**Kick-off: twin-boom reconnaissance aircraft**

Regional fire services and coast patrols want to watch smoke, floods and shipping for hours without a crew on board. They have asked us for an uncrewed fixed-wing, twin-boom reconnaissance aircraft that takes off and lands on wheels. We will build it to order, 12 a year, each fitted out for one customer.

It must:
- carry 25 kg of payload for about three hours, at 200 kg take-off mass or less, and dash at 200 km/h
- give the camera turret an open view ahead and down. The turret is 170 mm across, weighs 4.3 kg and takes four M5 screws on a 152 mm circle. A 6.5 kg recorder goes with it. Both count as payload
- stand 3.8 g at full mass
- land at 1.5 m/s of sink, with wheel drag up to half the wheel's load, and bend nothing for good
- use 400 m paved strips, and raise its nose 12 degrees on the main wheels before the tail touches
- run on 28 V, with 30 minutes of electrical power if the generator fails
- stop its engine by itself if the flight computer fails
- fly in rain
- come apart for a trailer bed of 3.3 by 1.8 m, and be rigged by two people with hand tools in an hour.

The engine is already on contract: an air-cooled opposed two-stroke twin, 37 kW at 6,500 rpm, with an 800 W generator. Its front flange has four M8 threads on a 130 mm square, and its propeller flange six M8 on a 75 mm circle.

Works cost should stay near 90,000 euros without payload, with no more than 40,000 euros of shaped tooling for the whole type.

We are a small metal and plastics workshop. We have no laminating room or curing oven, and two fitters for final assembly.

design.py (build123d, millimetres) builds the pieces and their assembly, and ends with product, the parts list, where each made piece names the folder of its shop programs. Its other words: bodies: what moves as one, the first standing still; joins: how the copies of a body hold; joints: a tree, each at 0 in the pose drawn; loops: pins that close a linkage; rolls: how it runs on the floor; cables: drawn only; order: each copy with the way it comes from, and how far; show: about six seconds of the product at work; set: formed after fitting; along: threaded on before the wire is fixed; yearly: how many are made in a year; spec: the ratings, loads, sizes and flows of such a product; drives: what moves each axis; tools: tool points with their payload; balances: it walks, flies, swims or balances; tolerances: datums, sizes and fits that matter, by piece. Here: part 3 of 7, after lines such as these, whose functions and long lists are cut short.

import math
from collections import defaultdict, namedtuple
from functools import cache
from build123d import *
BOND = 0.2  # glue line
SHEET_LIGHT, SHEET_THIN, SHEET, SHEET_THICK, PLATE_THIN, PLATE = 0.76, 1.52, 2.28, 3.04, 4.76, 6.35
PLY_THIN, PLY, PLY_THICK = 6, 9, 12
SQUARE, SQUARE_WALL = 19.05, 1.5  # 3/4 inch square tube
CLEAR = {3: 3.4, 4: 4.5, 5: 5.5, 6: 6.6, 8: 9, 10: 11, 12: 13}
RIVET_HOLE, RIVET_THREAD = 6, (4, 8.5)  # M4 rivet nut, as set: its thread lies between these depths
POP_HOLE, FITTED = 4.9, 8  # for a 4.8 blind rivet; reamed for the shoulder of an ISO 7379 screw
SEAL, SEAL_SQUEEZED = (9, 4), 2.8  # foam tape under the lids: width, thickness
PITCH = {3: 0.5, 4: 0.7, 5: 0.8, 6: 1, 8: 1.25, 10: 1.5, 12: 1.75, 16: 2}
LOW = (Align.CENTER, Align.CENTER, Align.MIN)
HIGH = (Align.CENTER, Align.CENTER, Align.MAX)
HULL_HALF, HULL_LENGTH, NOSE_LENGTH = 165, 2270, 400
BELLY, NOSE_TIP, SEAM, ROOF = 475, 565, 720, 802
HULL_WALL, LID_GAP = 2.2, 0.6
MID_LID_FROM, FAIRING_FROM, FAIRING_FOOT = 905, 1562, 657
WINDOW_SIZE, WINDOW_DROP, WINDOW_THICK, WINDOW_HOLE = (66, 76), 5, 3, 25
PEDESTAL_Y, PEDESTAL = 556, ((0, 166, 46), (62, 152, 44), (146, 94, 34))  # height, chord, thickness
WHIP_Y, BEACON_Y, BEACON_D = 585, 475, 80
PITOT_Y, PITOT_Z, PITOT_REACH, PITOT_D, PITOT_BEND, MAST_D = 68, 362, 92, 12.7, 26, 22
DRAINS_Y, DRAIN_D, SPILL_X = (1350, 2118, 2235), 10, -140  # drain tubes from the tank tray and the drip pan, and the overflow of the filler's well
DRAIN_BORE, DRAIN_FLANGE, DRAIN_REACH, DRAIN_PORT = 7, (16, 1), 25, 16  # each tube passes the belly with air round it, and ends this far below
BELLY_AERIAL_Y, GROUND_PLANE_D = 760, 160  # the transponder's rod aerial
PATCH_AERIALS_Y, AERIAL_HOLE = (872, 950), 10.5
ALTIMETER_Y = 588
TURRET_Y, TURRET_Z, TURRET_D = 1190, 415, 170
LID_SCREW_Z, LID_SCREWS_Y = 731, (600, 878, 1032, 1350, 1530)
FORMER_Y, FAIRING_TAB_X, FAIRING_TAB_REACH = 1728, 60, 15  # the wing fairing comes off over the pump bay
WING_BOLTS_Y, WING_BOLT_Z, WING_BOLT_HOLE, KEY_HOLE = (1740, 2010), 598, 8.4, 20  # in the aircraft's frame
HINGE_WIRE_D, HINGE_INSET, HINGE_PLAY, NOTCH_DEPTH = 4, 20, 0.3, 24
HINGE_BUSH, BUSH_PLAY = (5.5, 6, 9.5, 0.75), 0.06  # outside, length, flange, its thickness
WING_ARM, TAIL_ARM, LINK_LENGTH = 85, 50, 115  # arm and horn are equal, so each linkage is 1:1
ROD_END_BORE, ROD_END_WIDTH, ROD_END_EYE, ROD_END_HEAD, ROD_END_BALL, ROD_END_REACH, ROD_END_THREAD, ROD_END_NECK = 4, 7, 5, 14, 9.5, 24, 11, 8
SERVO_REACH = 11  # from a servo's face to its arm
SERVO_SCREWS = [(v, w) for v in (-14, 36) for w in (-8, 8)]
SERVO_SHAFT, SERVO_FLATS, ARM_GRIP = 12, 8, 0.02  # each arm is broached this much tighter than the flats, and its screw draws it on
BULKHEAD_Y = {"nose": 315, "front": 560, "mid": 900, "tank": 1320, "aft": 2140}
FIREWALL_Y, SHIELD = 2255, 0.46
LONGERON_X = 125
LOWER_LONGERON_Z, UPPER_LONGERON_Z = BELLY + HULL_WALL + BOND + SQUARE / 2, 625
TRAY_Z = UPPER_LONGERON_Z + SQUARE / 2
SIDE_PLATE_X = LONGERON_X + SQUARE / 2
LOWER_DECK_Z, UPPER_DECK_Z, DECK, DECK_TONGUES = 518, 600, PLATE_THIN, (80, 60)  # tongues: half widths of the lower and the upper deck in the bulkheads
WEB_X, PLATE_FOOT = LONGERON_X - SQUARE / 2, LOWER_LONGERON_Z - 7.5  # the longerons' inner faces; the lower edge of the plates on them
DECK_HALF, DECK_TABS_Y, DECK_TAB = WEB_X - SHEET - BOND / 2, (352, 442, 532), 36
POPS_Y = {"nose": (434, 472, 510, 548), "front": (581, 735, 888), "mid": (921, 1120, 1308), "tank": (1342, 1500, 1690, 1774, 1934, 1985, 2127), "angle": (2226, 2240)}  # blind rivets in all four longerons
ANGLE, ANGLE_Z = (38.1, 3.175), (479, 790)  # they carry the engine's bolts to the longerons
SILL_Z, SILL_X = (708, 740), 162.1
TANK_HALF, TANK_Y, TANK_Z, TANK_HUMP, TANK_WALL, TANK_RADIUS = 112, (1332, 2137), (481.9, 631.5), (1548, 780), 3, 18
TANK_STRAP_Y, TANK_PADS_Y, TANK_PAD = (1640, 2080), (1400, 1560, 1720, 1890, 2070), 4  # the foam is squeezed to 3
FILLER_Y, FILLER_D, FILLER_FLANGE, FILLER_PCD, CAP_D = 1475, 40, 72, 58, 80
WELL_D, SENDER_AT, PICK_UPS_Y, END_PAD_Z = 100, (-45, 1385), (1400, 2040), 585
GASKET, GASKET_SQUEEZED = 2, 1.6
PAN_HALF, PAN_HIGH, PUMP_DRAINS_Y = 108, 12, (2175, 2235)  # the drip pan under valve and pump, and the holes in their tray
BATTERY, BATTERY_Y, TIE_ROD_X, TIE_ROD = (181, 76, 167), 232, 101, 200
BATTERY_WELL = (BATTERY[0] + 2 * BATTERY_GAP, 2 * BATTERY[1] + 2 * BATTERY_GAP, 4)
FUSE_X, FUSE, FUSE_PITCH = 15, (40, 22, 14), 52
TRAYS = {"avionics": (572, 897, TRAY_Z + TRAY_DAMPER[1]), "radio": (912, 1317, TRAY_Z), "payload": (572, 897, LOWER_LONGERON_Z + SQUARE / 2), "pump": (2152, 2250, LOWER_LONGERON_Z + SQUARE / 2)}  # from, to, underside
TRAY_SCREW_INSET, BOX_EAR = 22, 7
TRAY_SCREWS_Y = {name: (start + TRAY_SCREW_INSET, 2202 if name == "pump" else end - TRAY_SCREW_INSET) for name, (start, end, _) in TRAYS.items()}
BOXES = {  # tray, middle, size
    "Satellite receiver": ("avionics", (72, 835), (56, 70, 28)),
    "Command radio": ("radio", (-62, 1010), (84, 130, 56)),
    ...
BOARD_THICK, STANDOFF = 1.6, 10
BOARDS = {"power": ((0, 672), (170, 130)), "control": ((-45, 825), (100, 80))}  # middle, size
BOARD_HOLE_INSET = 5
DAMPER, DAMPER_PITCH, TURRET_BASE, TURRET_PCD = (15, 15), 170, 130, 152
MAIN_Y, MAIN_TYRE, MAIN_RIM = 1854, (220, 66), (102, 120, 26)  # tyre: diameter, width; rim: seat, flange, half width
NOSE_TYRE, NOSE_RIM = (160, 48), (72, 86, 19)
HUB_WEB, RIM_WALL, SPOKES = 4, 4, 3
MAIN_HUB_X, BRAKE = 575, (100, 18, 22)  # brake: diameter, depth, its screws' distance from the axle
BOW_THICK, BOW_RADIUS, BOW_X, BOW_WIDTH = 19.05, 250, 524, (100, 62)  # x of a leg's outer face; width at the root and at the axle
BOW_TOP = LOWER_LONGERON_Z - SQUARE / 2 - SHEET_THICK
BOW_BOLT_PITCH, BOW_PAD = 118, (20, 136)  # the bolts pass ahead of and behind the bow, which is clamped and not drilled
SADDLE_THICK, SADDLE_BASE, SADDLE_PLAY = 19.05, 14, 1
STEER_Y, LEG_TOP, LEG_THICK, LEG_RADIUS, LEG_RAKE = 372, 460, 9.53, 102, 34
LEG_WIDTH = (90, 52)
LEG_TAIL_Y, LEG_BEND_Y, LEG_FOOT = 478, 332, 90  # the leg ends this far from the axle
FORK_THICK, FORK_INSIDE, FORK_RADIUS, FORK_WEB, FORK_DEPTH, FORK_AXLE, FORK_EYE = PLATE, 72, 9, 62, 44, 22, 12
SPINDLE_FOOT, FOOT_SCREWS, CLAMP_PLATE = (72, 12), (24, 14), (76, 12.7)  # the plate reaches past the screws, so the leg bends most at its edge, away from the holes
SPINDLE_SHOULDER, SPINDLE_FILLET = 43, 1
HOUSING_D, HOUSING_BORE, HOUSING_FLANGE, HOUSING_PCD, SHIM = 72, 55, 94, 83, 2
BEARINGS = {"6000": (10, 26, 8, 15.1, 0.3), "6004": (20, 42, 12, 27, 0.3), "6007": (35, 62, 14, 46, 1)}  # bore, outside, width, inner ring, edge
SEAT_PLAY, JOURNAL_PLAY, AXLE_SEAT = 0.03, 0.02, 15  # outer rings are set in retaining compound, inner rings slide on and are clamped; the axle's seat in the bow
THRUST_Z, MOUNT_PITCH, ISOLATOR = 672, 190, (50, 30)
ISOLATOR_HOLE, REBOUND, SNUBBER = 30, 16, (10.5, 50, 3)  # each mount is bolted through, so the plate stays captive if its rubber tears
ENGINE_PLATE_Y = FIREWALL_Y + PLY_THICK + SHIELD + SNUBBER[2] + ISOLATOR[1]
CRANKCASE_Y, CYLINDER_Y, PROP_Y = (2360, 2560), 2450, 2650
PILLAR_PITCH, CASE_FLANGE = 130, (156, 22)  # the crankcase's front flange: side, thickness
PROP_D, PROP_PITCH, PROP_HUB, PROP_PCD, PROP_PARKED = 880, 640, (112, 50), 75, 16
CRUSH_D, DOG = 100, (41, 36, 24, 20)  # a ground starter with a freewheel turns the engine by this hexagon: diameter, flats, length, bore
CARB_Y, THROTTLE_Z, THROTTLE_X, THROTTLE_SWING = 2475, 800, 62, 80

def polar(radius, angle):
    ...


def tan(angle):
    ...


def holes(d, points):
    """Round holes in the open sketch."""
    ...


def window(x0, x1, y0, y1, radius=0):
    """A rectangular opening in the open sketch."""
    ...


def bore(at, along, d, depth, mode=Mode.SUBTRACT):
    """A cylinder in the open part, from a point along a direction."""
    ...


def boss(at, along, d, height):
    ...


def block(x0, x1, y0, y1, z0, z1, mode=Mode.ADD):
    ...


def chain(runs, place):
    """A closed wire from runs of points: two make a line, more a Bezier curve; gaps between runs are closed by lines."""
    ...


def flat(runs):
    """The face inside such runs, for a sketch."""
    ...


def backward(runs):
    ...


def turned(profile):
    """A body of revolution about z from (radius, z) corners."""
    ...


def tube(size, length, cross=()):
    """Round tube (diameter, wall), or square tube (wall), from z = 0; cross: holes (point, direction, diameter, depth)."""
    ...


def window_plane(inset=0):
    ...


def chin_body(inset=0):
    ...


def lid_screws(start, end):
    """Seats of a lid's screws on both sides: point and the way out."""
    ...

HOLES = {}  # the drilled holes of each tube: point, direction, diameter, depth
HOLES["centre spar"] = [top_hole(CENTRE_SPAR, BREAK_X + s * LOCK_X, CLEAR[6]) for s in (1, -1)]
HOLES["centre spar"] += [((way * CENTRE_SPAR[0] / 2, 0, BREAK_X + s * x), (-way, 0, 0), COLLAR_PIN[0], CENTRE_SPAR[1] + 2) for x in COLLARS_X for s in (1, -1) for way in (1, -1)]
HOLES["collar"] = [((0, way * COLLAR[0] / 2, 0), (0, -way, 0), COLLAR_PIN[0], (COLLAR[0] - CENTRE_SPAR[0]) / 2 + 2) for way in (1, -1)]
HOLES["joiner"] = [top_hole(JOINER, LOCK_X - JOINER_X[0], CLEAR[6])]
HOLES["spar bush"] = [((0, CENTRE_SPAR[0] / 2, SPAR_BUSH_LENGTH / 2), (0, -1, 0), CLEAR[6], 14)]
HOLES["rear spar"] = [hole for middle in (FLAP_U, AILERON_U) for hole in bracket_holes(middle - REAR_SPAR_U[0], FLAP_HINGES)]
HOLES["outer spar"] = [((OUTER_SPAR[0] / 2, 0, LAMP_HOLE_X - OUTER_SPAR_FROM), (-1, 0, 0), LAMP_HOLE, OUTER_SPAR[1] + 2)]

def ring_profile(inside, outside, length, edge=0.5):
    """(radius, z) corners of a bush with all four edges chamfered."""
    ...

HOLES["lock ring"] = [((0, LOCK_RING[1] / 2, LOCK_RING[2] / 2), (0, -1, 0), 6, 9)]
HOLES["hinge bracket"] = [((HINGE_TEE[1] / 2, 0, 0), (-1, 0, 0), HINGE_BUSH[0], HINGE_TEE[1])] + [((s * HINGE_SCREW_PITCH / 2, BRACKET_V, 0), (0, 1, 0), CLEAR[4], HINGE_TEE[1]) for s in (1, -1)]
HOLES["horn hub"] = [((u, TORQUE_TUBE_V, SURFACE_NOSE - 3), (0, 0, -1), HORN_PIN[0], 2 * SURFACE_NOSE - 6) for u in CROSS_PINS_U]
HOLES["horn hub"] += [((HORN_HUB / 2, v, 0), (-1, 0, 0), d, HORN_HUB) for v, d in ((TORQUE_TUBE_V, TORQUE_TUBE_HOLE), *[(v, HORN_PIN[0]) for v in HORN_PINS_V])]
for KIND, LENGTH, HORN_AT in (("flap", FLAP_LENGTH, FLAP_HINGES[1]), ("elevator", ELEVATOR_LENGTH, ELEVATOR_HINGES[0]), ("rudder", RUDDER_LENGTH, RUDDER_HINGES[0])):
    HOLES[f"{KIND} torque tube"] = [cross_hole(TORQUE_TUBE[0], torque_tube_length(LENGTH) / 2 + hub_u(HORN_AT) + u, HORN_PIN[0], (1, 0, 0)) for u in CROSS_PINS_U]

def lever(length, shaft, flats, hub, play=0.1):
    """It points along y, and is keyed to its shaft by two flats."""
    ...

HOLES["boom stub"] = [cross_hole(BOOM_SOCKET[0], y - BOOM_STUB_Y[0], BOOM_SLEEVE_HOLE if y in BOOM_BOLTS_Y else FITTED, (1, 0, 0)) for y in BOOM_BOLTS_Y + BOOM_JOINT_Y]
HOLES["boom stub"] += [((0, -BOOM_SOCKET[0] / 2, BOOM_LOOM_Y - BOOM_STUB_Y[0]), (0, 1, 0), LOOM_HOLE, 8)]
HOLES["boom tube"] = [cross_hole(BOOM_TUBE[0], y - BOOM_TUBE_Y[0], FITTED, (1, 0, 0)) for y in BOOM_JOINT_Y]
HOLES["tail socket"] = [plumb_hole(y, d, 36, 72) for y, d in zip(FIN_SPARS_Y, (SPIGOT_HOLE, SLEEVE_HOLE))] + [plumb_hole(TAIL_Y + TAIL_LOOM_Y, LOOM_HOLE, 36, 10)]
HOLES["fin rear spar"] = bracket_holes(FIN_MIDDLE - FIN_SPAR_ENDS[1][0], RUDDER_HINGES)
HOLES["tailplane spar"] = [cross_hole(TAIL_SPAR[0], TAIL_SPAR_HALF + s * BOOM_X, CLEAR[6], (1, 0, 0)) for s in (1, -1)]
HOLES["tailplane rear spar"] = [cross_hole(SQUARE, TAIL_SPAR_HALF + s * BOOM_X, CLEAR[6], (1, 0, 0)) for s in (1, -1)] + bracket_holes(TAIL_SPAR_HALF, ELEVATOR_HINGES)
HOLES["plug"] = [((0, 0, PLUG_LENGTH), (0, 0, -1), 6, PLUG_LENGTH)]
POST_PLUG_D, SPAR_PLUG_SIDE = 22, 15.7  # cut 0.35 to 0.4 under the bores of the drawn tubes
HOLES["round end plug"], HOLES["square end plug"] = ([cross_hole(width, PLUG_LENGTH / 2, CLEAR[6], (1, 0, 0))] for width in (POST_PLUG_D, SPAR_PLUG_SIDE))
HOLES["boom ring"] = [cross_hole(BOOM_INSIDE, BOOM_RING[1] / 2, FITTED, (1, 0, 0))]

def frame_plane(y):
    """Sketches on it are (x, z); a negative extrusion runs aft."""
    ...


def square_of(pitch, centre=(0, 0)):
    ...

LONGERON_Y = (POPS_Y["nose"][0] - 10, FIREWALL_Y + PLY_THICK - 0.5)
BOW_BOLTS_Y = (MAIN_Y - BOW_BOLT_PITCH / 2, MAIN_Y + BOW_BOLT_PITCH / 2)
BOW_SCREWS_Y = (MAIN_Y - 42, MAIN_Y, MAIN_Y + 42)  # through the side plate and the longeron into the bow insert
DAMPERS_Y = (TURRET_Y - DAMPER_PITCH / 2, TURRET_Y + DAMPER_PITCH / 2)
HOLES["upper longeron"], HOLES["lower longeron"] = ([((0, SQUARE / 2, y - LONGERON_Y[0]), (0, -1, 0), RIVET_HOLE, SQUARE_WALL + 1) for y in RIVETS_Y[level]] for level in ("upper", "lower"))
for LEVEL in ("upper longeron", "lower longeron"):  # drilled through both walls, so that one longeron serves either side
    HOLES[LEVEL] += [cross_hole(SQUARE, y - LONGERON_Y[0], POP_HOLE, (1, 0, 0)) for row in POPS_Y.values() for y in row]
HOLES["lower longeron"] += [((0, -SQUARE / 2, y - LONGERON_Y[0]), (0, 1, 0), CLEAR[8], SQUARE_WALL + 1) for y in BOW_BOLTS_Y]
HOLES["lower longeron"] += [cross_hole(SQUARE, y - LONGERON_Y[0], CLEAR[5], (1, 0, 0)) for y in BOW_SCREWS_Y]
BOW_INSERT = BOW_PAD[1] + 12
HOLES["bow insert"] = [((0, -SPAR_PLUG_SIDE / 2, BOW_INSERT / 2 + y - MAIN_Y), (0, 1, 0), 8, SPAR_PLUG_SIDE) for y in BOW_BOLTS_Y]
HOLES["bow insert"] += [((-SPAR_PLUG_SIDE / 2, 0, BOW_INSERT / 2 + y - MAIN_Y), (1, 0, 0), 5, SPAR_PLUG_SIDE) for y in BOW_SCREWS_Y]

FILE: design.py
def make_bow_insert():
    """It fills a lower longeron over the main bow, whose bolts screw into it from below."""
    with BuildPart() as insert:
        Box(SPAR_PLUG_SIDE, SPAR_PLUG_SIDE, BOW_INSERT, align=LOW)
        for hole in HOLES["bow insert"]:
            bore(*hole)
    return insert.part


def make_upper_longeron():
    return tube(SQUARE_WALL, LONGERON_Y[1] - LONGERON_Y[0], HOLES["upper longeron"])


def make_lower_longeron():
    return tube(SQUARE_WALL, LONGERON_Y[1] - LONGERON_Y[0], HOLES["lower longeron"])


WING_BUSH = (14, 20, 10)  # spigot, flange, flange length


def pop_spots(row):
    return [(y, z) for z in (LOWER_LONGERON_Z, UPPER_LONGERON_Z) for y in POPS_Y[row]]


def side_plate(front, back, openings):
    """A shear web, bonded and riveted to the longerons between two bulkheads; openings: y, z, diameter."""
    with BuildPart() as plate:
        with BuildSketch(Plane.YZ):
            start, end = BULKHEAD_Y[front] + PLY + 1, BULKHEAD_Y[back] - 1
            with Locations(((start + end) / 2, (PLATE_FOOT + TRAY_Z) / 2)):
                RectangleRounded(end - start, TRAY_Z - PLATE_FOOT, 4)
            holes(POP_HOLE, pop_spots(front))
            for y, z, d in openings:
                holes(d, [(y, z)])
        extrude(amount=SHEET / 2, both=True)
    return plate.part


def make_nose_web():
    """With its twin and the two decks it makes a box round the steering head, riveted to all four longerons."""
    with BuildPart() as web:
        with BuildSketch(Plane.YZ):
            start, end = BULKHEAD_Y["nose"] + PLY + BOND / 2, BULKHEAD_Y["front"] - BOND / 2
            with Locations(((start + end) / 2, (PLATE_FOOT + TRAY_Z) / 2)):
                RectangleRounded(end - start, TRAY_Z - PLATE_FOOT, 4)
            for z in (LOWER_DECK_Z, UPPER_DECK_Z):
                with Locations(*[(y, z + DECK / 2) for y in DECK_TABS_Y]):
                    Rectangle(DECK_TAB + 0.3, DECK + 0.3, mode=Mode.SUBTRACT)
            holes(POP_HOLE, pop_spots("nose"))
            holes(44, [(y + 45, (LOWER_DECK_Z + DECK + UPPER_DECK_Z) / 2) for y in DECK_TABS_Y[:2]])
        extrude(amount=SHEET / 2, both=True)
    return web.part


def firewall_angle_holes(hand):
    """The engine's bolts pass one leg and the rivets the other; which is which tells left from right."""
    bolt, rivet = ((1, 0), (0, 1))[::hand]

    def hole(leg, reach, z, d):
        return (leg[0] * reach, leg[1] * reach, z - ANGLE_Z[0]), (leg[1], leg[0], 0), d, ANGLE[1]

    return [hole(bolt, WEB_X - MOUNT_PITCH / 2, THRUST_Z + s * MOUNT_PITCH / 2, CLEAR[10]) for s in (1, -1)] + [hole(rivet, FIREWALL_Y - y, z, POP_HOLE) for y, z in pop_spots("angle")]


def sawn_angle(leg, thick, length, drilled):
    with BuildPart() as angle:
        with BuildSketch():
            Rectangle(leg, leg, align=(Align.MIN, Align.MIN))
            window(thick, leg, thick, leg)
        extrude(amount=length)
        for hole in drilled:
            bore(*hole)
    return angle.part


def firewall_angle(hand):
    return sawn_angle(*ANGLE, ANGLE_Z[1] - ANGLE_Z[0], firewall_angle_holes(hand))


def make_left_firewall_angle():
    return firewall_angle(1)


def make_right_firewall_angle():
    return firewall_angle(-1)


def make_front_side_plate():
    return side_plate("front", "mid", [(y, 556, 84) for y in (622, 735, 847)])


def make_mid_side_plate():
    return side_plate("mid", "tank", [(968, 556, 84), (1078, 556, 84), (TURRET_Y, 570, 84), (1278, 548, 56)])


def make_side_plate():
    """Beside the tank; it carries the wing's bolts, and is screwed to the main bow's insert."""
    bushes = [(y, WING_BOLT_Z, WING_BUSH[0] + BOND) for y in WING_BOLTS_Y] + [(y, LOWER_LONGERON_Z, CLEAR[5]) for y in BOW_SCREWS_Y]
    return side_plate("tank", "aft", [(y, 556, 84) for y in (1395, 1510, 1625)] + [(y, 548, 56) for y in (1815, 1925, 2085)] + bushes)


WING_BUSH_PROFILE = [(4, -WING_BUSH[2]), (WING_BUSH[1] / 2 - 0.5, -WING_BUSH[2]), (WING_BUSH[1] / 2, 0.5 - WING_BUSH[2]), (WING_BUSH[1] / 2, 0), (WING_BUSH[0] / 2, 0), (WING_BUSH[0] / 2, SHEET - 0.3), (WING_BUSH[0] / 2 - 0.3, SHEET), (4, SHEET)]


def make_wing_bush():
    return turned(WING_BUSH_PROFILE)


def make_lid_sill():
    with BuildPart() as sill:
        with BuildSketch(Plane.YZ):
            start, end = BULKHEAD_Y["front"], FAIRING_FROM - 8
            with Locations(((start + end) / 2, sum(SILL_Z) / 2)):
                RectangleRounded(end - start, SILL_Z[1] - SILL_Z[0], 2)
            holes(RIVET_HOLE, [(y, LID_SCREW_Z) for y in LID_SCREWS_Y])
        extrude(amount=SHEET / 2, both=True)
    return sill.part


def angle_bracket(thick, foot, leg, width, angle=90):
    """In the open part: the foot lies on the xz plane along -x from the outer corner at the origin; the leg turns from +x toward +y by the angle."""
    radius = 2 * thick
    back = radius * tan(angle / 2)
    centre, way = Vector(-back, radius), Vector(*polar(1, angle))

    def arc(r):
        return [centre + Vector(*polar(r, a - 90)) for a in (0, angle / 2, angle)]

    outer, inner = arc(radius), arc(radius - thick)
    with BuildSketch() as section:
        with BuildLine():
            ThreePointArc(*outer)
            Polyline(outer[2], way * leg, inner[2] + way * (leg - back), inner[2])
            ThreePointArc(*inner)
            Polyline(inner[0], (-foot, thick), (-foot, 0), outer[0])
        make_face()
    extrude(section.sketch_local, amount=width / 2, both=True)


LID_TAB = (30, 24, 16)  # foot, leg, width


@cache
def lid_tab_seat():
    """The tab's bend angle, the x of its corner on the nose bulkhead, and its screw's distance from that corner."""
    point, out = lid_screws(0, 1)[0]
    seat, slope = point - out * (HULL_WALL + 0.3), math.degrees(math.asin(-out.Y))
    reach = (BULKHEAD_Y["nose"] - seat.Y) / math.cos(math.radians(slope))
    return 90 + slope, seat.X + polar(reach, slope)[1], reach


def lid_tab_hole():
    angle, _, reach = lid_tab_seat()
    return (*polar(reach, angle), 0), (*polar(1, angle + 90), 0), RIVET_HOLE, SHEET


def make_lid_tab():
    with BuildPart() as tab:
        angle_bracket(SHEET, *LID_TAB, lid_tab_seat()[0])
        bore(*lid_tab_hole())
    return tab.part


HOLES["fairing tab"] = [((0, FAIRING_TAB_REACH, 0), (-1, 0, 0), RIVET_HOLE, SHEET)]


def make_fairing_tab():
    with BuildPart() as tab:
        angle_bracket(SHEET, *LID_TAB)
        bore(*HOLES["fairing tab"][0])
    return tab.part


STEER_SERVO_Y = STEER_Y + LINK_LENGTH

BATTERY_SHELF = [(88, 148), (98, 156), (112, 205), (112, BULKHEAD_Y["nose"])]


def symmetric(left):
    """In the open sketch: a polygon from the corners of its left half."""
    add(flat([[p] for p in left + [(-x, y) for x, y in left[::-1]]]))


def make_battery_frame():
    """It keeps both batteries in their place on the shelf."""
    with BuildPart() as frame:
        with BuildSketch(Plane.XY.offset(LOWER_DECK_Z + DECK)):
            symmetric(BATTERY_SHELF)
            with Locations((0, BATTERY_Y)):
                RectangleRounded(*BATTERY_WELL, mode=Mode.SUBTRACT)
            holes(CLEAR[6], [(s * TIE_ROD_X, BATTERY_Y) for s in (1, -1)])
        extrude(amount=PLY_THICK)
    return frame.part


def deck_plan(front, tongue):
    """In the open sketch: a deck between the nose webs, with its tabs in them and its tongue in the front bulkhead; front: the corners ahead of the webs."""
    start, end = BULKHEAD_Y["nose"] + PLY, BULKHEAD_Y["front"]
    symmetric([*front, (DECK_HALF, start), (DECK_HALF, end), (tongue, end), (tongue, end + PLY)])
    with Locations(*[(0, y) for y in DECK_TABS_Y]):
        Rectangle(2 * WEB_X - BOND, DECK_TAB)
    holes(HOUSING_D + 0.3, [(0, STEER_Y)])


def make_lower_deck():
    """Shelf for the batteries, and the lower seat of the steering housing."""
    with BuildPart() as deck:
        with BuildSketch(Plane.XY.offset(LOWER_DECK_Z)):
            deck_plan(BATTERY_SHELF, DECK_TONGUES[0])
            holes(CLEAR[6], [(s * TIE_ROD_X, BATTERY_Y) for s in (1, -1)])
            window(-75, 75, STEER_Y + 55, STEER_SERVO_Y + 45, 12)
        extrude(amount=DECK)
    return deck.part


def housing_screws():
    return [polar(HOUSING_PCD / 2, a) for a in range(45, 360, 90)]


def make_upper_deck():
    with BuildPart() as deck:
        with BuildSketch(Plane.XY.offset(UPPER_DECK_Z)):
            deck_plan([(DECK_TONGUES[1], BULKHEAD_Y["nose"] + y) for y in (0, PLY)], DECK_TONGUES[1])
            holes(4, [(x, STEER_Y + y) for x, y in housing_screws()])
            holes(SERVO_SHAFT + 6, [(0, STEER_SERVO_Y)])
            holes(CLEAR[4], [(w, STEER_SERVO_Y - v) for v, w in SERVO_SCREWS])
            for hand in (1, -1):  # the servo's plug is reached through these
                window(hand * 28, hand * 92, STEER_SERVO_Y - 42, STEER_SERVO_Y + 53, 14)
        extrude(amount=DECK)
    return deck.part


def make_battery_bar():
    with BuildPart() as bar:
        with BuildSketch():
            RectangleRounded(2 * TIE_ROD_X + 22, 40, 8)
            holes(CLEAR[6], [(s * TIE_ROD_X, 0) for s in (1, -1)])
            holes(4, [(FUSE_X + s * FUSE_PITCH / 2, 0) for s in (1, -1)])
        extrude(amount=PLATE_THIN)
    return bar.part


def box_screws(name):
    (x, y), size = BOXES[name][1:]
    return [(x + s * (size[0] / 2 + BOX_EAR), y + s * size[1] / 4) for s in (1, -1)]


def board_holes(board):
    width, depth = BOARDS[board][1]
    return [(a * (width / 2 - BOARD_HOLE_INSET), b * (depth / 2 - BOARD_HOLE_INSET)) for a in (1, -1) for b in (1, -1)]


def tray(name):
    start, end, z = TRAYS[name]
    with BuildPart() as plate:
        with BuildSketch(Plane.XY.offset(z)):
            with Locations((0, (start + end) / 2)):
                RectangleRounded(2 * SIDE_PLATE_X - 1, end - start, 6)
            holes(CLEAR[4], [(s * LONGERON_X, y) for s in (1, -1) for y in TRAY_SCREWS_Y[name]])
            for box, (shelf, (x, y), size) in BOXES.items():
                if shelf == name:
                    holes(RIVET_HOLE, box_screws(box))
                    window(x - size[0] / 2 + 10, x + size[0] / 2 - 10, y - size[1] / 2 + 10, y + size[1] / 2 - 10, 8)
            if name == "payload":
                holes(16, [(0, ALTIMETER_Y)])
            if name == "pump":
                holes(12, [(0, y) for y in PUMP_DRAINS_Y])
                for hand in (1, -1):
                    window(hand * (WEB_X - ANGLE[1] - 3), hand * HULL_HALF, FIREWALL_Y - ANGLE[0] - 1, end + 10, 2)
            if name == "avionics":
                for board, ((x, y), size) in BOARDS.items():
                    holes(CLEAR[3], [(x + a, y + b) for a, b in board_holes(board)])
                    window(x - size[0] / 2 + 18, x + size[0] / 2 - 18, y - size[1] / 2 + 18, y + size[1] / 2 - 18, 10)
        extrude(amount=SHEET)
    return plate.part


def make_avionics_tray():
    return tray("avionics")


def make_radio_tray():
    return tray("radio")


def make_payload_tray():
    return tray("payload")


def make_pump_tray():
    return tray("pump")


def turret_screws():
    return [polar(TURRET_PCD / 2, a) for a in range(45, 360, 90)]


def make_turret_ring():
    with BuildPart() as ring:
        with BuildSketch():
            RectangleRounded(2 * LONGERON_X + DAMPER[0], DAMPER_PITCH + 24, 8)
            holes(TURRET_BASE + 1, [(0, 0)])
            holes(CLEAR[5], turret_screws())
            holes(CLEAR[4], [(a * LONGERON_X, y - TURRET_Y) for a in (1, -1) for y in DAMPERS_Y])
            for hand in (1, -1):
                window(hand * 88, hand * 114, -55, 55, 12)
        extrude(amount=SHEET_THICK)
    return ring.part


def tank_body(inset=0):
    (front, back), (low, high), (step, top) = TANK_Y, TANK_Z, TANK_HUMP
    corners = [(front + inset, low + inset), (back - inset, low + inset), (back - inset, high - inset), (step - inset, high - inset), (step - inset, top - inset), (front + inset, top - inset)]
    with BuildPart() as body:
        with BuildSketch(Plane.YZ) as side:
            add(flat([[p] for p in corners]))
            inner = side.vertices().filter_by(lambda v: abs(v.X - corners[3][0]) + abs(v.Y - corners[3][1]) < 1e-6)
            fillet(inner, TANK_RADIUS + inset)
            fillet(side.vertices().filter_by(lambda v: any(abs(v.X - y) + abs(v.Y - z) < 1e-6 for y, z in corners)), 1.5 * TANK_RADIUS - inset)
        extrude(amount=TANK_HALF - inset, both=True)
        fillet(body.faces().filter_by(Axis.X).edges(), TANK_RADIUS - inset)
    return body.part


def filler_screws():
    return [polar(FILLER_PCD / 2, a) for a in range(45, 360, 90)]


OUTLET_Z, OUTLET_D = TANK_Z[0] + 38, 16
HOLES["tank"] = [((0, FILLER_Y, TANK_HUMP[1] + 1), (0, 0, -1), FILLER_D, 7), ((0, TANK_Y[1] + 1, OUTLET_Z), (0, -1, 0), OUTLET_D, 7)]
HOLES["tank"] += [((x, FILLER_Y + y, TANK_HUMP[1] + 1), (0, 0, -1), RIVET_HOLE, 7) for x, y in filler_screws()] + [((*SENDER_AT, TANK_HUMP[1] + 1), (0, 0, -1), OUTLET_D, 7)]


def make_fuel_tank():
    # 31 litres, for about three hours at cruise
    with BuildPart() as tank:
        add(tank_body())
        add(tank_body(TANK_WALL), mode=Mode.SUBTRACT)
        for hole in HOLES["tank"]:
            bore(*hole)
    return tank.part


def make_filler_gasket():
    with BuildPart() as gasket:
        with BuildSketch():
            Circle(FILLER_FLANGE / 2)
            holes(FILLER_D + 1, [(0, 0)])
            holes(CLEAR[4], filler_screws())
        extrude(amount=GASKET)
    return gasket.part


def make_well_seal():
    """Between the filler's well and the mid lid."""
    return make_washer(WELL_D - 12, WELL_D + 4, SEAL[1])


TANK_TRAY = (LONGERON_X - SQUARE / 2 - 0.12, 18, BULKHEAD_Y["aft"] - BULKHEAD_Y["tank"] - PLY - BOND)  # half width, height, length
TANK_TRAY_Z = LOWER_LONGERON_Z - SQUARE / 2
TRAY_DRAINS = [(0, y - sum(TANK_Y) / 2) for y in DRAINS_Y[:2]]


def make_tank_tray():
    """A channel between the lower longerons; it keeps the fuel's weight off the belly and, sealed to both bulkheads, is the tank bay's sump."""
    half, high, length = TANK_TRAY
    with BuildPart() as channel:
        with BuildSketch(frame_plane(-length / 2)):
            with Locations((0, high)):
                RectangleRounded(2 * half, 2 * high, 2 * SHEET_THIN)
                RectangleRounded(2 * (half - SHEET_THIN), 2 * (high - SHEET_THIN), SHEET_THIN, mode=Mode.SUBTRACT)
            window(-2 * half, 2 * half, high, 3 * high)
        extrude(amount=-length)
        for x, y in TRAY_DRAINS:
            bore((x, y, 0), (0, 0, 1), DRAIN_D + BOND, SHEET_THIN)
    return channel.part


def make_drip_pan():
    """The sump under outlet, valve and pump; petrol must not reach the tub."""
    start, end = BULKHEAD_Y["aft"] + PLY + BOND / 2, FIREWALL_Y - ANGLE[1] - 1
    with BuildPart() as pan:
        for inset, mode in ((0, Mode.ADD), (SHEET_THIN, Mode.SUBTRACT)):
            with BuildSketch(Plane.XY.offset(TANK_TRAY_Z + inset)):
                with Locations((0, (start + end) / 2)):
                    RectangleRounded(2 * (PAN_HALF - inset), end - start - 2 * inset, 6 - inset)
            extrude(amount=PAN_HIGH, mode=mode)
        bore((0, DRAINS_Y[2], TANK_TRAY_Z), (0, 0, 1), DRAIN_D + BOND, SHEET_THIN)
    return pan.part


SUMP_Z = TANK_TRAY_Z + SHEET_THIN
DRAIN_FOOT = round(BELLY - DRAIN_REACH - SUMP_Z)
DRAIN_PROFILE = [(DRAIN_BORE / 2, DRAIN_FOOT), (DRAIN_D / 2 - 0.5, DRAIN_FOOT), (DRAIN_D / 2, DRAIN_FOOT + 0.5), (DRAIN_D / 2, 0), (DRAIN_FLANGE[0] / 2, 0),
                 (DRAIN_FLANGE[0] / 2, DRAIN_FLANGE[1] - 0.3), (DRAIN_FLANGE[0] / 2 - 0.3, DRAIN_FLANGE[1]), (DRAIN_BORE / 2, DRAIN_FLANGE[1])]


def make_drain_tube():
    return turned(DRAIN_PROFILE)


def make_tank_strap():
    with BuildPart() as strap:
        with BuildSketch():
            RectangleRounded(2 * SIDE_PLATE_X - 1, 36, 5)
            holes(CLEAR[4], [(s * LONGERON_X, 0) for s in (1, -1)])
        extrude(amount=SHEET_THICK)
    return strap.part


def make_tank_pad():
    with BuildPart() as pad:
        with BuildSketch():
            RectangleRounded(2 * (TANK_HALF - TANK_RADIUS), 34, 4)
        extrude(amount=TANK_PAD)
    return pad.part


# ================================================================ fittings on the hull
def make_nose_window():
    with BuildPart() as pane:
        with BuildSketch():
            with Locations((0, -WINDOW_DROP)):
                Ellipse(WINDOW_SIZE[0] / 2, WINDOW_SIZE[1] / 2)
        extrude(amount=WINDOW_THICK)
    return pane.part


CAMERA_D, CAMERA_LENGTH = 20, 64


def make_camera_mount():
    """A level barrel behind the window."""
    seat = window_plane(HULL_WALL + BOND)
    with BuildPart() as mount:
        boss(seat.origin - Vector(0, 20, 0), (0, 1, 0), CAMERA_D + 14, 62)
        split(bisect_by=seat, keep=Keep.BOTTOM)
        bore(seat.origin - Vector(0, 20, 0), (0, 1, 0), CAMERA_D + 0.3, 62)
    return mount.part


def teardrop(z, lead, chord, thick):
    """A level streamlined section."""
    side = [[(lead, 0), (lead, 0.3 * thick), (lead + 0.1 * chord, thick / 2), (lead + 0.3 * chord, thick / 2)],
            [(lead + 0.3 * chord, thick / 2), (lead + 0.55 * chord, thick / 2), (lead + 0.8 * chord, 0.25 * thick), (lead + chord, 1.2)]]
    return Face(chain(side + backward([[(y, -x) for y, x in run] for run in side]), lambda y, x: (x, y, z)))


def make_aerial_pedestal():
    top = PEDESTAL[-1][0]
    with BuildPart() as pedestal:
        loft([teardrop(z, 0, chord, thick) for z, chord, thick in PEDESTAL], ruled=True)
        loft([teardrop(z - (1 if z == 0 else 12 if z == top else 0), 3, chord - 12, thick - 6) for z, chord, thick in PEDESTAL], ruled=True, mode=Mode.SUBTRACT)
        bore((0, WHIP_Y - PEDESTAL_Y, top), (0, 0, -1), 10.2, 14)
    return pedestal.part


MAST_Z = (408, 500, 534)  # foot of the blade, foot and top of the spigot


def make_pitot_mast():
    with BuildPart() as mast:
        loft([teardrop(MAST_Z[0], -8.5, 28, 17), teardrop(MAST_Z[2], -17, 52, 30)], ruled=True)
        add(Pos(0, -PITOT_Y, -0.5) * chin_body(), mode=Mode.SUBTRACT)
        boss((0, 0, MAST_Z[1]), (0, 0, 1), MAST_D - 0.3, MAST_Z[2] - MAST_Z[1])
        bore((0, 0, MAST_Z[0]), (0, 0, 1), PITOT_D + 0.3, MAST_Z[2] - MAST_Z[0])
    return mast.part


def make_mast_collar():
    # It backs the belly round the mast's spigot
    with BuildPart() as collar:
        boss((0, 0, MAST_Z[1]), (0, 0, 1), 2 * MAST_D, MAST_Z[2] - MAST_Z[1] - 2)
        add(Pos(0, -PITOT_Y, 0.1) * chin_body(HULL_WALL), mode=Mode.INTERSECT)
        bore((0, 0, MAST_Z[1]), (0, 0, 1), MAST_D, MAST_Z[2] - MAST_Z[1])
    return collar.part


PITOT_TOP, PITOT_WALL = MAST_Z[2] + 10, 1.5


def make_pitot_tube():
    with BuildPart() as pitot:
        with BuildLine(Plane.YZ) as path:
            FilletPolyline((0, PITOT_TOP), (0, PITOT_Z), (-PITOT_REACH, PITOT_Z), radius=PITOT_BEND)
        with BuildSketch(Plane.XY.offset(PITOT_TOP)):
            Circle(PITOT_D / 2)
            Circle(PITOT_D / 2 - PITOT_WALL, mode=Mode.SUBTRACT)
        sweep(path=path.line)
    return pitot.part


def make_ground_plane():
    """Inside the belly, under the nut of the transponder's aerial."""
    return make_washer(AERIAL_HOLE, GROUND_PLANE_D, SHEET_LIGHT)


def board(name):
    with BuildPart() as laminate:
        with BuildSketch():
            RectangleRounded(*BOARDS[name][1], 3)
            holes(3.2, board_holes(name))
        extrude(amount=BOARD_THICK)
    return laminate.part


def make_power_board():
    return board("power")


def make_flight_control_board():
    return board("control")


# ================================================================ landing gear
MAIN_Z, NOSE_Z = MAIN_TYRE[0] / 2, NOSE_TYRE[0] / 2
BOW_CENTRE = (BOW_X - BOW_THICK - BOW_RADIUS, BOW_TOP - BOW_THICK - BOW_RADIUS)  # of the left arch


def make_main_bow():
    """One spring for both wheels, narrowing through each arch; drawn at y = 0."""
    def cut(angle):
        x, z = polar(BOW_RADIUS + BOW_THICK / 2, 90 - angle)
        plane = Plane((BOW_CENTRE[0] + x, 0, BOW_CENTRE[1] + z), x_dir=(0, 1, 0), z_dir=(polar(1, angle)[0], 0, -polar(1, angle)[1]))
        return Face.make_rect(BOW_WIDTH[0] + (BOW_WIDTH[1] - BOW_WIDTH[0]) * angle / 90, BOW_THICK, plane)

    with BuildPart() as bow:
        block(0, BOW_CENTRE[0], -BOW_WIDTH[0] / 2, BOW_WIDTH[0] / 2, BOW_TOP - BOW_THICK, BOW_TOP)
        loft([cut(angle) for angle in range(0, 91, 10)])
        block(BOW_X - BOW_THICK, BOW_X, -BOW_WIDTH[1] / 2, BOW_WIDTH[1] / 2, MAIN_Z, BOW_CENTRE[1])
        boss((BOW_X, 0, MAIN_Z), (-1, 0, 0), BOW_WIDTH[1], BOW_THICK)
        for hole in HOLES["bow"]:
            bore(*hole)
        mirror(about=Plane.YZ)
    return bow.part


HOLES["bow"] = [((BOW_X, y, MAIN_Z), (-1, 0, 0), d, BOW_THICK) for y, d in ((0, AXLE_SEAT), (BRAKE[2], CLEAR[5]), (-BRAKE[2], CLEAR[5]))]  # the left half's


def make_bow_pad():
    with BuildPart() as pad:
        with BuildSketch():
            RectangleRounded(*BOW_PAD, 5)
            holes(CLEAR[8], [(0, y - MAIN_Y) for y in BOW_BOLTS_Y])
        extrude(amount=SHEET_THICK)
    return pad.part


SADDLE_HIGH = SADDLE_BASE + BOW_THICK - SADDLE_PLAY  # its legs stop short of the pad, so the bolts squeeze the bow
HOLES["saddle"] = [((0, y - MAIN_Y, 0), (0, 0, 1), CLEAR[8], SADDLE_HIGH) for y in BOW_BOLTS_Y]


def saddle_outline():
    half = BOW_WIDTH[0] / 2 + SADDLE_PLAY
    with BuildSketch(Plane.YZ) as outline:
        with Locations((0, SADDLE_HIGH / 2)):
            RectangleRounded(BOW_PAD[1], SADDLE_HIGH, 1)
        window(-half, half, SADDLE_BASE, 2 * SADDLE_HIGH, SADDLE_PLAY)
    return outline.sketch


def make_bow_saddle():
    with BuildPart() as saddle:
        extrude(saddle_outline(), amount=SADDLE_THICK / 2, both=True)
        for hole in HOLES["saddle"]:
            bore(*hole)
    return saddle.part


HUBS = {"main": (MAIN_RIM, "6004", 25, 5), "nose": (NOSE_RIM, "6000", 17, 4)}  # rim, bearing, length of the boss, screw


def hub_radii(wheel):
    """Of the boss, the bolt circle and the inside of the rim."""
    rim, bearing = HUBS[wheel][:2]
    inner, outer = BEARINGS[bearing][1] / 2 + 4.5, rim[0] / 2 - RIM_WALL
    return inner, (inner + outer) / 2, outer


def hub_profile(wheel):
    (seat, flange, half), bearing, length, _ = HUBS[wheel]
    outside, width = BEARINGS[bearing][1:3]
    hole, housing = outside / 2 - 2, (outside + SEAT_PLAY) / 2
    return [(hole, 0), (seat / 2 - 0.5, 0), (seat / 2, 0.5), (seat / 2, half - 4), (flange / 2 - 0.5, half - 4), (flange / 2, half - 3.5), (flange / 2, half - 0.5), (flange / 2 - 0.5, half),
            (hub_radii(wheel)[2], half), (hub_radii(wheel)[2] - 6, length), (housing + 0.5, length), (housing, length - 0.5), (housing, length - width), (hole, length - width)]


def hub_window(wheel):
    """Middle radius, width and half angle of a window between two spokes."""
    inner, middle, outer = hub_radii(wheel)
    width = outer - inner - 4
    return middle, width, 180 / SPOKES - math.degrees((width / 2 + HUBS[wheel][3] + 2) / middle)


def hub_bolts(wheel):
    return [polar(hub_radii(wheel)[1], 90 + k * 360 / SPOKES) for k in range(SPOKES)]


def hub_half(wheel):
    """Two halves, bolted back to back, close on the tyre's beads."""
    inner, _, outer = hub_radii(wheel)
    middle, width, half_angle = hub_window(wheel)
    with BuildPart() as hub:
        add(turned(hub_profile(wheel)))
        with BuildSketch(Plane.XY.offset(HUB_WEB)):
            Circle(outer)
            Circle(inner, mode=Mode.SUBTRACT)
        extrude(amount=40, mode=Mode.SUBTRACT)
        with BuildSketch():
            for k in range(SPOKES):
                SlotArc(Edge.make_circle(middle, start_angle=270 - half_angle, end_angle=270 + half_angle).rotate(Axis.Z, k * 360 / SPOKES), width)
            with Locations(*hub_bolts(wheel)):
                Circle(CLEAR[HUBS[wheel][3]] / 2)
        extrude(amount=HUB_WEB, mode=Mode.SUBTRACT)
    return hub.part


def make_main_hub_half():
    return hub_half("main")


def make_nose_hub_half():
    return hub_half("nose")


def centring_ring(wheel):
    """Bore, outside and length of the ring that puts both halves of a hub, and so both bearings, on one axis."""
    outside = 2 * hub_profile(wheel)[0][0]
    return outside - 5, outside - SEAT_PLAY, HUBS[wheel][2] - 7


def make_main_centring_ring():
    return turned(ring_profile(*centring_ring("main")))


def make_nose_centring_ring():
    return turned(ring_profile(*centring_ring("nose")))


def threaded_end(d, start, end):
    """(radius, z) corners of a threaded end, from its shoulder to the axis."""
    way = math.copysign(1, end - start)
    return [(d / 2, start), (d / 2, end - way * PITCH[d] * 0.7), (d / 2 - PITCH[d] * 0.7, end), (0, end)]


AXLE_SHOULDER = MAIN_HUB_X - BOW_X - HUBS["main"][2]
AXLE_END = AXLE_SHOULDER + 2 * HUBS["main"][2]
AXLE_COLLAR, RECESS, SPACER_EDGE = 28, 1.2, 0.3  # recess: how far a shoulder stops short of the washer
JOURNAL, STEER_JOURNAL = ((BEARINGS[size][0] - JOURNAL_PLAY) / 2 for size in ("6004", "6007"))  # radii under the bearings of the main wheels and the steering head
MAIN_AXLE = [*threaded_end(12, RECESS - BOW_THICK, -BOW_THICK - 19)[::-1], (7, RECESS - BOW_THICK), (7.48, RECESS + 0.5 - BOW_THICK), (7.48, 0), (AXLE_COLLAR / 2, 0), (AXLE_COLLAR / 2, 8), (12.5, 12), (12.5, AXLE_SHOULDER), (JOURNAL, AXLE_SHOULDER),
             (JOURNAL, AXLE_END - RECESS - 0.5), (JOURNAL - 0.5, AXLE_END - RECESS), *threaded_end(12, AXLE_END - RECESS, AXLE_END + 19)]
FORK_HALF = FORK_INSIDE / 2 + FORK_THICK
SPACERS = {  # bore, outside, length
    "main": (20.3, 25, 2 * (HUBS["main"][2] - BEARINGS["6004"][2])),
    "nose": (10.2, 14.5, 2 * (HUBS["nose"][2] - BEARINGS["6000"][2])),
    "fork": (10.2, 14.5, FORK_INSIDE / 2 - HUBS["nose"][2]),
}


def make_main_axle():
    return turned(MAIN_AXLE)


def make_main_wheel_spacer():
    return turned(ring_profile(*SPACERS["main"], SPACER_EDGE))


def make_nose_wheel_spacer():
    return turned(ring_profile(*SPACERS["nose"], SPACER_EDGE))


def make_fork_spacer():
    return turned(ring_profile(*SPACERS["fork"], SPACER_EDGE))


LEG_DOWN = Vector(0, *polar(1, LEG_RAKE - 90))  # along the lower leg
LEG_AFT = Vector(0, *polar(1, LEG_RAKE))  # square to it
LEG_CENTRE = Vector(0, LEG_BEND_Y, LEG_TOP - LEG_THICK - LEG_RADIUS)
LEG_KNEE = LEG_CENTRE - LEG_AFT * (LEG_RADIUS + LEG_THICK / 2)
AXLE_OFFSET = FORK_AXLE - FORK_THICK - LEG_THICK / 2
LEG_TO_AXLE = (NOSE_Z - LEG_KNEE.Z - LEG_AFT.Z * AXLE_OFFSET) / LEG_DOWN.Z
NOSE_AXLE_AT = LEG_KNEE + LEG_DOWN * LEG_TO_AXLE + LEG_AFT * AXLE_OFFSET
FORK = Location(Plane(NOSE_AXLE_AT - LEG_AFT * FORK_AXLE, x_dir=(1, 0, 0), z_dir=LEG_AFT))  # origin on the web's outer face, y down the leg
FORK_SCREWS = [(x, -LEG_FOOT - y) for x in (13, -13) for y in (14, FORK_WEB - 14)]
LEG_TAPER = (LEG_TO_AXLE - LEG_FOOT - FORK_WEB - 2, LEG_TO_AXLE - LEG_FOOT)  # from the knee to the end of the taper, and to the foot
LEG_SCREWS = [(a * FOOT_SCREWS[0], b * FOOT_SCREWS[1]) for a in (1, -1) for b in (1, -1)]
HOLES["leg"] = [((x, STEER_Y + y, LEG_TOP), (0, 0, -1), CLEAR[8], LEG_THICK) for x, y in LEG_SCREWS] + [(tuple((FORK * Pos(x, y, FORK_THICK)).position), tuple(LEG_AFT), CLEAR[6], LEG_THICK) for x, y in FORK_SCREWS]


def make_nose_leg():
    """A spring, hardened after it is rolled and drilled, that takes 3.6 kN in a three-point landing."""
    top = LEG_TOP - LEG_THICK / 2
    with BuildPart() as leg:
        with BuildLine() as path:
            Line((0, LEG_TAIL_Y, top), (0, LEG_BEND_Y, top))
            TangentArc((0, LEG_BEND_Y, top), LEG_KNEE, tangent=(0, -1, 0))
        with BuildSketch(Plane((0, LEG_TAIL_Y, top), x_dir=(1, 0, 0), z_dir=(0, -1, 0))):
            Rectangle(LEG_WIDTH[0], LEG_THICK)
        sweep(path=path.line)
        with BuildSketch(Plane(LEG_KNEE, x_dir=(1, 0, 0), z_dir=LEG_AFT)):
            symmetric([(LEG_WIDTH[0] / 2, 0), *[(LEG_WIDTH[1] / 2, down) for down in LEG_TAPER]])
        extrude(amount=LEG_THICK / 2, both=True)
        for hole in HOLES["leg"]:
            bore(*hole)
    return leg.part


HOLES["fork"] = [((-FORK_HALF, 0, FORK_AXLE), (1, 0, 0), 10.1, 2 * FORK_HALF)] + [((x, y, 0), (0, 0, 1), CLEAR[6], FORK_THICK) for x, y in FORK_SCREWS]


def make_nose_fork():
    """A channel on the leg's front face, whose two cheeks run on to the axle."""
    bend = FORK_RADIUS + FORK_THICK
    with BuildPart() as fork:
        with BuildSketch(frame_plane(-LEG_FOOT - FORK_WEB)):
            with Locations((0, 50)):
                RectangleRounded(2 * FORK_HALF, 100, bend)
                RectangleRounded(FORK_INSIDE, 100 - 2 * FORK_THICK, FORK_RADIUS, mode=Mode.SUBTRACT)
            window(-50, 50, FORK_DEPTH, 110)
        extrude(amount=-FORK_WEB)
        for hand in (1, -1):
            with BuildSketch(Plane.YZ.offset(hand * FORK_INSIDE / 2)):
                add(flat([[(-LEG_FOOT, bend + 3)], [(0, FORK_AXLE - FORK_EYE)], [(0, FORK_AXLE + FORK_EYE)], [(-LEG_FOOT, FORK_DEPTH)]]))
                with Locations((0, FORK_AXLE)):
                    Circle(FORK_EYE)
            extrude(amount=hand * FORK_THICK)
        for hole in HOLES["fork"]:
            bore(*hole)
    return fork.part


def make_leg_clamp_plate():
    with BuildPart() as plate:
        with BuildSketch():
            RectangleRounded(LEG_WIDTH[0], CLAMP_PLATE[0], 6)
            holes(CLEAR[8], LEG_SCREWS)
        extrude(amount=CLAMP_PLATE[1])
    return plate.part


TILLER_Z = UPPER_DECK_Z + SERVO_REACH
HOUSING_Z = (LEG_TOP + SPINDLE_FOOT[1] + 2, TILLER_Z - SHIM)
SPINDLE_HEAD = (16, 13, TILLER_Z - 0.5, TILLER_Z + PLATE_THIN - 1)  # diameter, across the flats, from, to
STEER_SHIM = (35.1, 45, SHIM)  # DIN 988
SPINDLE_ROOTS = [(SPINDLE_SHOULDER / 2, HOUSING_Z[0] - 2), (STEER_JOURNAL, HOUSING_Z[0])]  # the leg's whole moment passes these corners, so they are rounded
SPINDLE = [(0, LEG_TOP), (SPINDLE_FOOT[0] / 2 - 0.5, LEG_TOP), (SPINDLE_FOOT[0] / 2, LEG_TOP + 0.5), (SPINDLE_FOOT[0] / 2, HOUSING_Z[0] - 2.5), (SPINDLE_FOOT[0] / 2 - 0.5, HOUSING_Z[0] - 2), SPINDLE_ROOTS[0], (SPINDLE_SHOULDER / 2, HOUSING_Z[0]),
           SPINDLE_ROOTS[1], (STEER_JOURNAL, SPINDLE_HEAD[2] - 0.5), (STEER_JOURNAL - 0.5, SPINDLE_HEAD[2]), (SPINDLE_HEAD[0] / 2, SPINDLE_HEAD[2]), (SPINDLE_HEAD[0] / 2, SPINDLE_HEAD[3]), *threaded_end(12, SPINDLE_HEAD[3], SPINDLE_HEAD[3] + 19)]
HOLES["spindle"] = [((x, y, LEG_TOP), (0, 0, 1), 8, SPINDLE_FOOT[1]) for x, y in LEG_SCREWS]
SPACERS["steering"] = (36, SPINDLE_SHOULDER, HOUSING_Z[1] - HOUSING_Z[0] - 2 * BEARINGS["6007"][2])


def make_steering_spindle():
    with BuildPart() as spindle:
        add(turned(SPINDLE))
        rims = spindle.edges().filter_by(GeomType.CIRCLE)
        fillet([rim for rim in rims if any(abs(rim.radius - r) + abs(rim.arc_center.Z - z) < 1e-6 for r, z in SPINDLE_ROOTS)], SPINDLE_FILLET)
        for hand in (1, -1):
            block(-12, 12, hand * SPINDLE_HEAD[1] / 2, hand * 12, SPINDLE_HEAD[2], SPINDLE_HEAD[3], Mode.SUBTRACT)
        for hole in HOLES["spindle"]:
            bore(*hole)
    return spindle.part


def housing_profile():
    (low, high), seat, width, deck = HOUSING_Z, (BEARINGS["6007"][1] + SEAT_PLAY) / 2, BEARINGS["6007"][2], UPPER_DECK_Z + DECK
    return [(seat + 0.5, low), (HOUSING_D / 2 - 1, low), (HOUSING_D / 2, low + 1), (HOUSING_D / 2, deck), (HOUSING_FLANGE / 2, deck), (HOUSING_FLANGE / 2, high - 0.5), (HOUSING_FLANGE / 2 - 0.5, high), (seat + 0.5, high),
            (seat, high - 0.5), (seat, high - width), (HOUSING_BORE / 2, high - width), (HOUSING_BORE / 2, low + width), (seat, low + width), (seat, low + 0.5)]


COUNTERSINK = 8.96  # for ISO 10642 M4


def make_steering_housing():
    with BuildPart() as housing:
        add(turned(housing_profile()))
        with Locations(*[(x, y, HOUSING_Z[1]) for x, y in housing_screws()]):
            CounterSinkHole(CLEAR[4] / 2, COUNTERSINK / 2, 10, 90)
    return housing.part


def make_steering_spacer():
    return turned(ring_profile(*SPACERS["steering"], SPACER_EDGE))


def make_tiller():
    return lever(TAIL_ARM, *SPINDLE_HEAD[:2], STEER_SHIM[1] / 2)


# ================================================================ engine mounting
THROTTLE_SERVO_Y = CARB_Y - LINK_LENGTH
THROTTLE_BRACKET = (63.5, 7.94, 64)  # a slice of 2 1/2 inch angle: leg, thickness, length
BRACKET_AT = Vector(THROTTLE_X - SERVO_REACH + THROTTLE_BRACKET[1], THROTTLE_SERVO_Y - 21, THRUST_Z + CASE_FLANGE[0] / 2)  # its outer corner, on the crankcase's flange
BRACKET_SCREWS = [(BRACKET_AT.X - reach, CRANKCASE_Y[0] + CASE_FLANGE[1] / 2) for reach in (17, 54)]
PILLAR = (8.5, 20, CRANKCASE_Y[0] - ENGINE_PLATE_Y - PLATE)


def make_engine_plate():
    with BuildPart() as plate:
        with BuildSketch(frame_plane(ENGINE_PLATE_Y)):
            with Locations((0, THRUST_Z)):
                RectangleRounded(MOUNT_PITCH + 56, MOUNT_PITCH + 56, 28)
                with PolarLocations(MOUNT_PITCH / 2 + 50, 3, 180, 270):
                    Circle(62, mode=Mode.SUBTRACT)
                Circle(48, mode=Mode.SUBTRACT)
            holes(ISOLATOR_HOLE, square_of(MOUNT_PITCH, (0, THRUST_Z)))
            holes(CLEAR[8], square_of(PILLAR_PITCH, (0, THRUST_Z)))
        extrude(amount=-PLATE)
    return plate.part


def make_engine_pillar():
    return turned(ring_profile(*PILLAR))


def throttle_bracket_holes():
    """Its foot lies along x, the leg that carries the servo along y."""
    thick, up, along = THROTTLE_BRACKET[1], THROTTLE_Z - BRACKET_AT.Z, THROTTLE_SERVO_Y - BRACKET_AT.Y
    foot = [((BRACKET_AT.X - x, 0, y - BRACKET_AT.Y), (0, 1, 0), CLEAR[6], thick) for x, y in BRACKET_SCREWS]
    return foot + [((0, up + w, along + v), (1, 0, 0), d, thick) for v, w, d in ((0, 0, SERVO_SHAFT + 6), *[(v, w, CLEAR[4]) for v, w in SERVO_SCREWS])]


def make_throttle_bracket():
    """Short and thick, so that the servo's first mode lies far above the engine's speed."""
    return sawn_angle(*THROTTLE_BRACKET, throttle_bracket_holes())

def prop_bolts():
    return [polar(PROP_PCD / 2, a) for a in range(0, 360, 60)]


CRUSH_PROFILE = [(DOG[3] / 2, 0), (CRUSH_D / 2 - 0.5, 0), (CRUSH_D / 2, 0.5), (CRUSH_D / 2, PLATE - 0.5), (CRUSH_D / 2 - 0.5, PLATE),
                 (DOG[0] / 2, PLATE), (DOG[0] / 2, PLATE + DOG[2] - 2), (DOG[0] / 2 - 2, PLATE + DOG[2]), (DOG[3] / 2, PLATE + DOG[2])]
DOG_SHOULDER = PLATE + 2  # the flats end here


def make_crush_plate():
    with BuildPart() as plate:
        add(turned(CRUSH_PROFILE))
        with BuildSketch(Plane.XY.offset(DOG_SHOULDER)):
            Circle(DOG[0])
            RegularPolygon(DOG[1] / 2, 6, major_radius=False, mode=Mode.SUBTRACT)
        extrude(amount=DOG[2], mode=Mode.SUBTRACT)
        with Locations(*[(x, y, PLATE) for x, y in prop_bolts()]):
            Hole(CLEAR[8] / 2)
    return plate.part


# ================================================================ bought parts: fasteners and bearings
CAP_HEADS, BUTTON_HEADS, HEXAGONS = {3: 5.5, 4: 7, 5: 8.5, 6: 10, 8: 13, 10: 16}, {3: (5.7, 1.65), 4: (7.6, 2.2), 5: (9.5, 2.75)}, {3: 5.5, 4: 7, 5: 8, 6: 10, 8: 13, 10: 16, 12: 18}
LOCK_NUTS, WASHERS = {4: (3.2, 5), 6: (5.2, 7), 8: (6.8, 9.2), 10: (8.4, 11.4), 12: (10.8, 14.4)}, {5: (5.3, 15, 1), 6: (6.4, 12, 1.6), 8: (8.4, 16, 1.6), 10: (10.5, 20, 2), 12: (13, 24, 2.5)}
PENNY_WASHER, TILLER_WASHER, SHOULDER_THREAD = (6.4, 25, 1.5), (13, 37, 3), 11


def hexagon(flats, z, height, mode=Mode.ADD):
    with BuildSketch(Plane.XY.offset(z)) as outline:
        RegularPolygon(flats / 2, 6, major_radius=False)
    extrude(outline.sketch, amount=height, mode=mode)


def screw(head, d, length, top, socket):
    with BuildPart() as piece:
        add(turned([(0, -length), (d / 2 - 0.4, -length), (d / 2, 0.4 - length), *head, (0, top)]))
        hexagon(socket, top, -0.4 * d, Mode.SUBTRACT)
    return piece.part


def make_cap_screw(d, length):
    return screw([(d / 2, 0), (CAP_HEADS[d] / 2, 0), (CAP_HEADS[d] / 2, d)], d, length, d, 0.8 * d)


def make_button_screw(d, length):
    head, high = BUTTON_HEADS[d]
    return screw([(d / 2, 0), (head / 2, 0), (head / 2, 0.15 * high), (0.45 * head, 0.4 * high), (0.25 * head, high)], d, length, high, 0.6 * d)


def make_countersunk_screw(d, length):
    return screw([(d / 2, (d - COUNTERSINK) / 2), (COUNTERSINK / 2, 0)], d, length, 0, 0.6 * d)


def make_shoulder_screw(length):
    """ISO 7379, 8 with M6."""
    r = FITTED / 2 - 0.015
    return screw([(3, -length), (r, -length), (r, 0), (6.5, 0), (6.5, 5.5)], 6, length + SHOULDER_THREAD, 5.5, 4)


def make_blind_rivet(grip):
    """As set, 4.8 with a dome head."""
    return turned([(0, -grip - 6.7), (2.2, -grip - 6), (2.6, -grip - 4.8), (3.5, -grip - 1.9), (3.2, -grip - 0.5), (2.4, -grip), (2.4, 0), (5.05, 0), (5.05, 0.7), (3.2, 1.6), (1.5, 2), (1.5, 0.6), (0, 0.6)])


def make_hexagon_bolt(d, length):
    with BuildPart() as bolt:
        hexagon(HEXAGONS[d], 0, 0.66 * d)
        Cylinder(d / 2, length, align=HIGH)
    return bolt.part


def make_nut(d, height=None, flats=None):
    with BuildPart() as nut:
        hexagon(flats or HEXAGONS[d], 0, height or LOCK_NUTS[d][0])
        if not height:
            Cylinder(0.44 * HEXAGONS[d], LOCK_NUTS[d][1], align=LOW)
        bore((0, 0, 0), (0, 0, 1), d, 20)
    return nut.part


def make_washer(inside, outside, thick):
    return turned([(inside / 2, 0), (outside / 2, 0), (outside / 2, thick), (inside / 2, thick)])


def make_rivet_nut(closed=0):
    # Flush, as set; the rim of its head and the collar that folds behind the sheet are left off
    neck, end = RIVET_THREAD
    far_end = [(2, 1 - end - closed), (0, 1 - end - closed), (0, -end - closed)] if closed else [(2, -end)]
    return turned([(RIVET_HOLE / 2, -end - closed), (RIVET_HOLE / 2, 0), (2.35, 0), (2.35, -neck), (2, -neck), *far_end])


NUT_PLATE = (24, 10, 4)


def make_nut_plate():
    with BuildPart() as plate:
        with BuildSketch():
            SlotOverall(*NUT_PLATE[:2])
        extrude(amount=1)
        Cylinder(2.75, NUT_PLATE[2], align=LOW)
        Cylinder(1.5, NUT_PLATE[2], align=LOW, mode=Mode.SUBTRACT)
    return plate.part


def make_blanking_plug(hole, depth=5):
    r = hole / 2
    return turned([(r - 2, 0.5), (r - 2, -depth), (r - 0.5, -depth), (r + 0.2, 1 - depth), (r + 0.2, 0), (r + 2, 0), (r + 2, 1.2), (0, 1.7), (0, 0.5)])


def make_rod(d, length):
    with BuildPart() as rod:
        Cylinder(d / 2, length, align=HIGH)
    return rod.part


def make_dowel(d, length):
    edge = d / 10
    return turned([(0, 0), (d / 2 - edge, 0), (d / 2, edge), (d / 2, length - edge), (d / 2 - edge, length), (0, length)])


def make_hinge_bush():
    """Its flange seats at z = 0."""
    (outside, length, flange, thick), r = HINGE_BUSH, (HINGE_WIRE_D + BUSH_PLAY) / 2
    return turned([(r, thick - length), (outside / 2 - 0.3, thick - length), (outside / 2, thick - length + 0.5), (outside / 2, 0), (flange / 2, 0), (flange / 2, thick), (r + 0.2, thick), (r, thick - 0.2)])


def make_standoff():
    with BuildPart() as standoff:
        hexagon(5.5, 0, STANDOFF)
        Cylinder(1.5, 6, align=HIGH)
        bore((0, 0, STANDOFF), (0, 0, -1), 3, 7)
    return standoff.part


def make_inner_ring(size):
    inside, _, width, ring, edge = BEARINGS[size]
    return turned(ring_profile(inside, ring, width, edge))


def make_outer_ring(size):
    _, outside, width, ring, edge = BEARINGS[size]
    return turned(ring_profile(ring + 0.6, outside, width, edge))


def make_rod_end_eye():
    """The ball's centre is the origin, its bore runs along y, the shank points to -z."""
    with BuildPart() as eye:
        boss((0, -ROD_END_EYE / 2, 0), (0, 1, 0), ROD_END_HEAD, ROD_END_EYE)
        boss((0, 0, -ROD_END_REACH), (0, 0, 1), ROD_END_WIDTH - 0.6, ROD_END_REACH - 6)
        hexagon(ROD_END_NECK, -ROD_END_REACH, 4)
        bore((0, 0, -ROD_END_REACH), (0, 0, 1), 4, ROD_END_THREAD)
        Sphere(ROD_END_BALL / 2 + 0.03, rotation=(90, 0, 0), mode=Mode.SUBTRACT)
    return eye.part


def make_rod_end_ball():
    with BuildPart() as ball:
        Sphere(ROD_END_BALL / 2, rotation=(90, 0, 0))
        Box(ROD_END_HEAD, ROD_END_WIDTH, ROD_END_HEAD, mode=Mode.INTERSECT)
        bore((0, -ROD_END_WIDTH, 0), (0, 1, 0), ROD_END_BORE, 2 * ROD_END_WIDTH)
    return ball.part
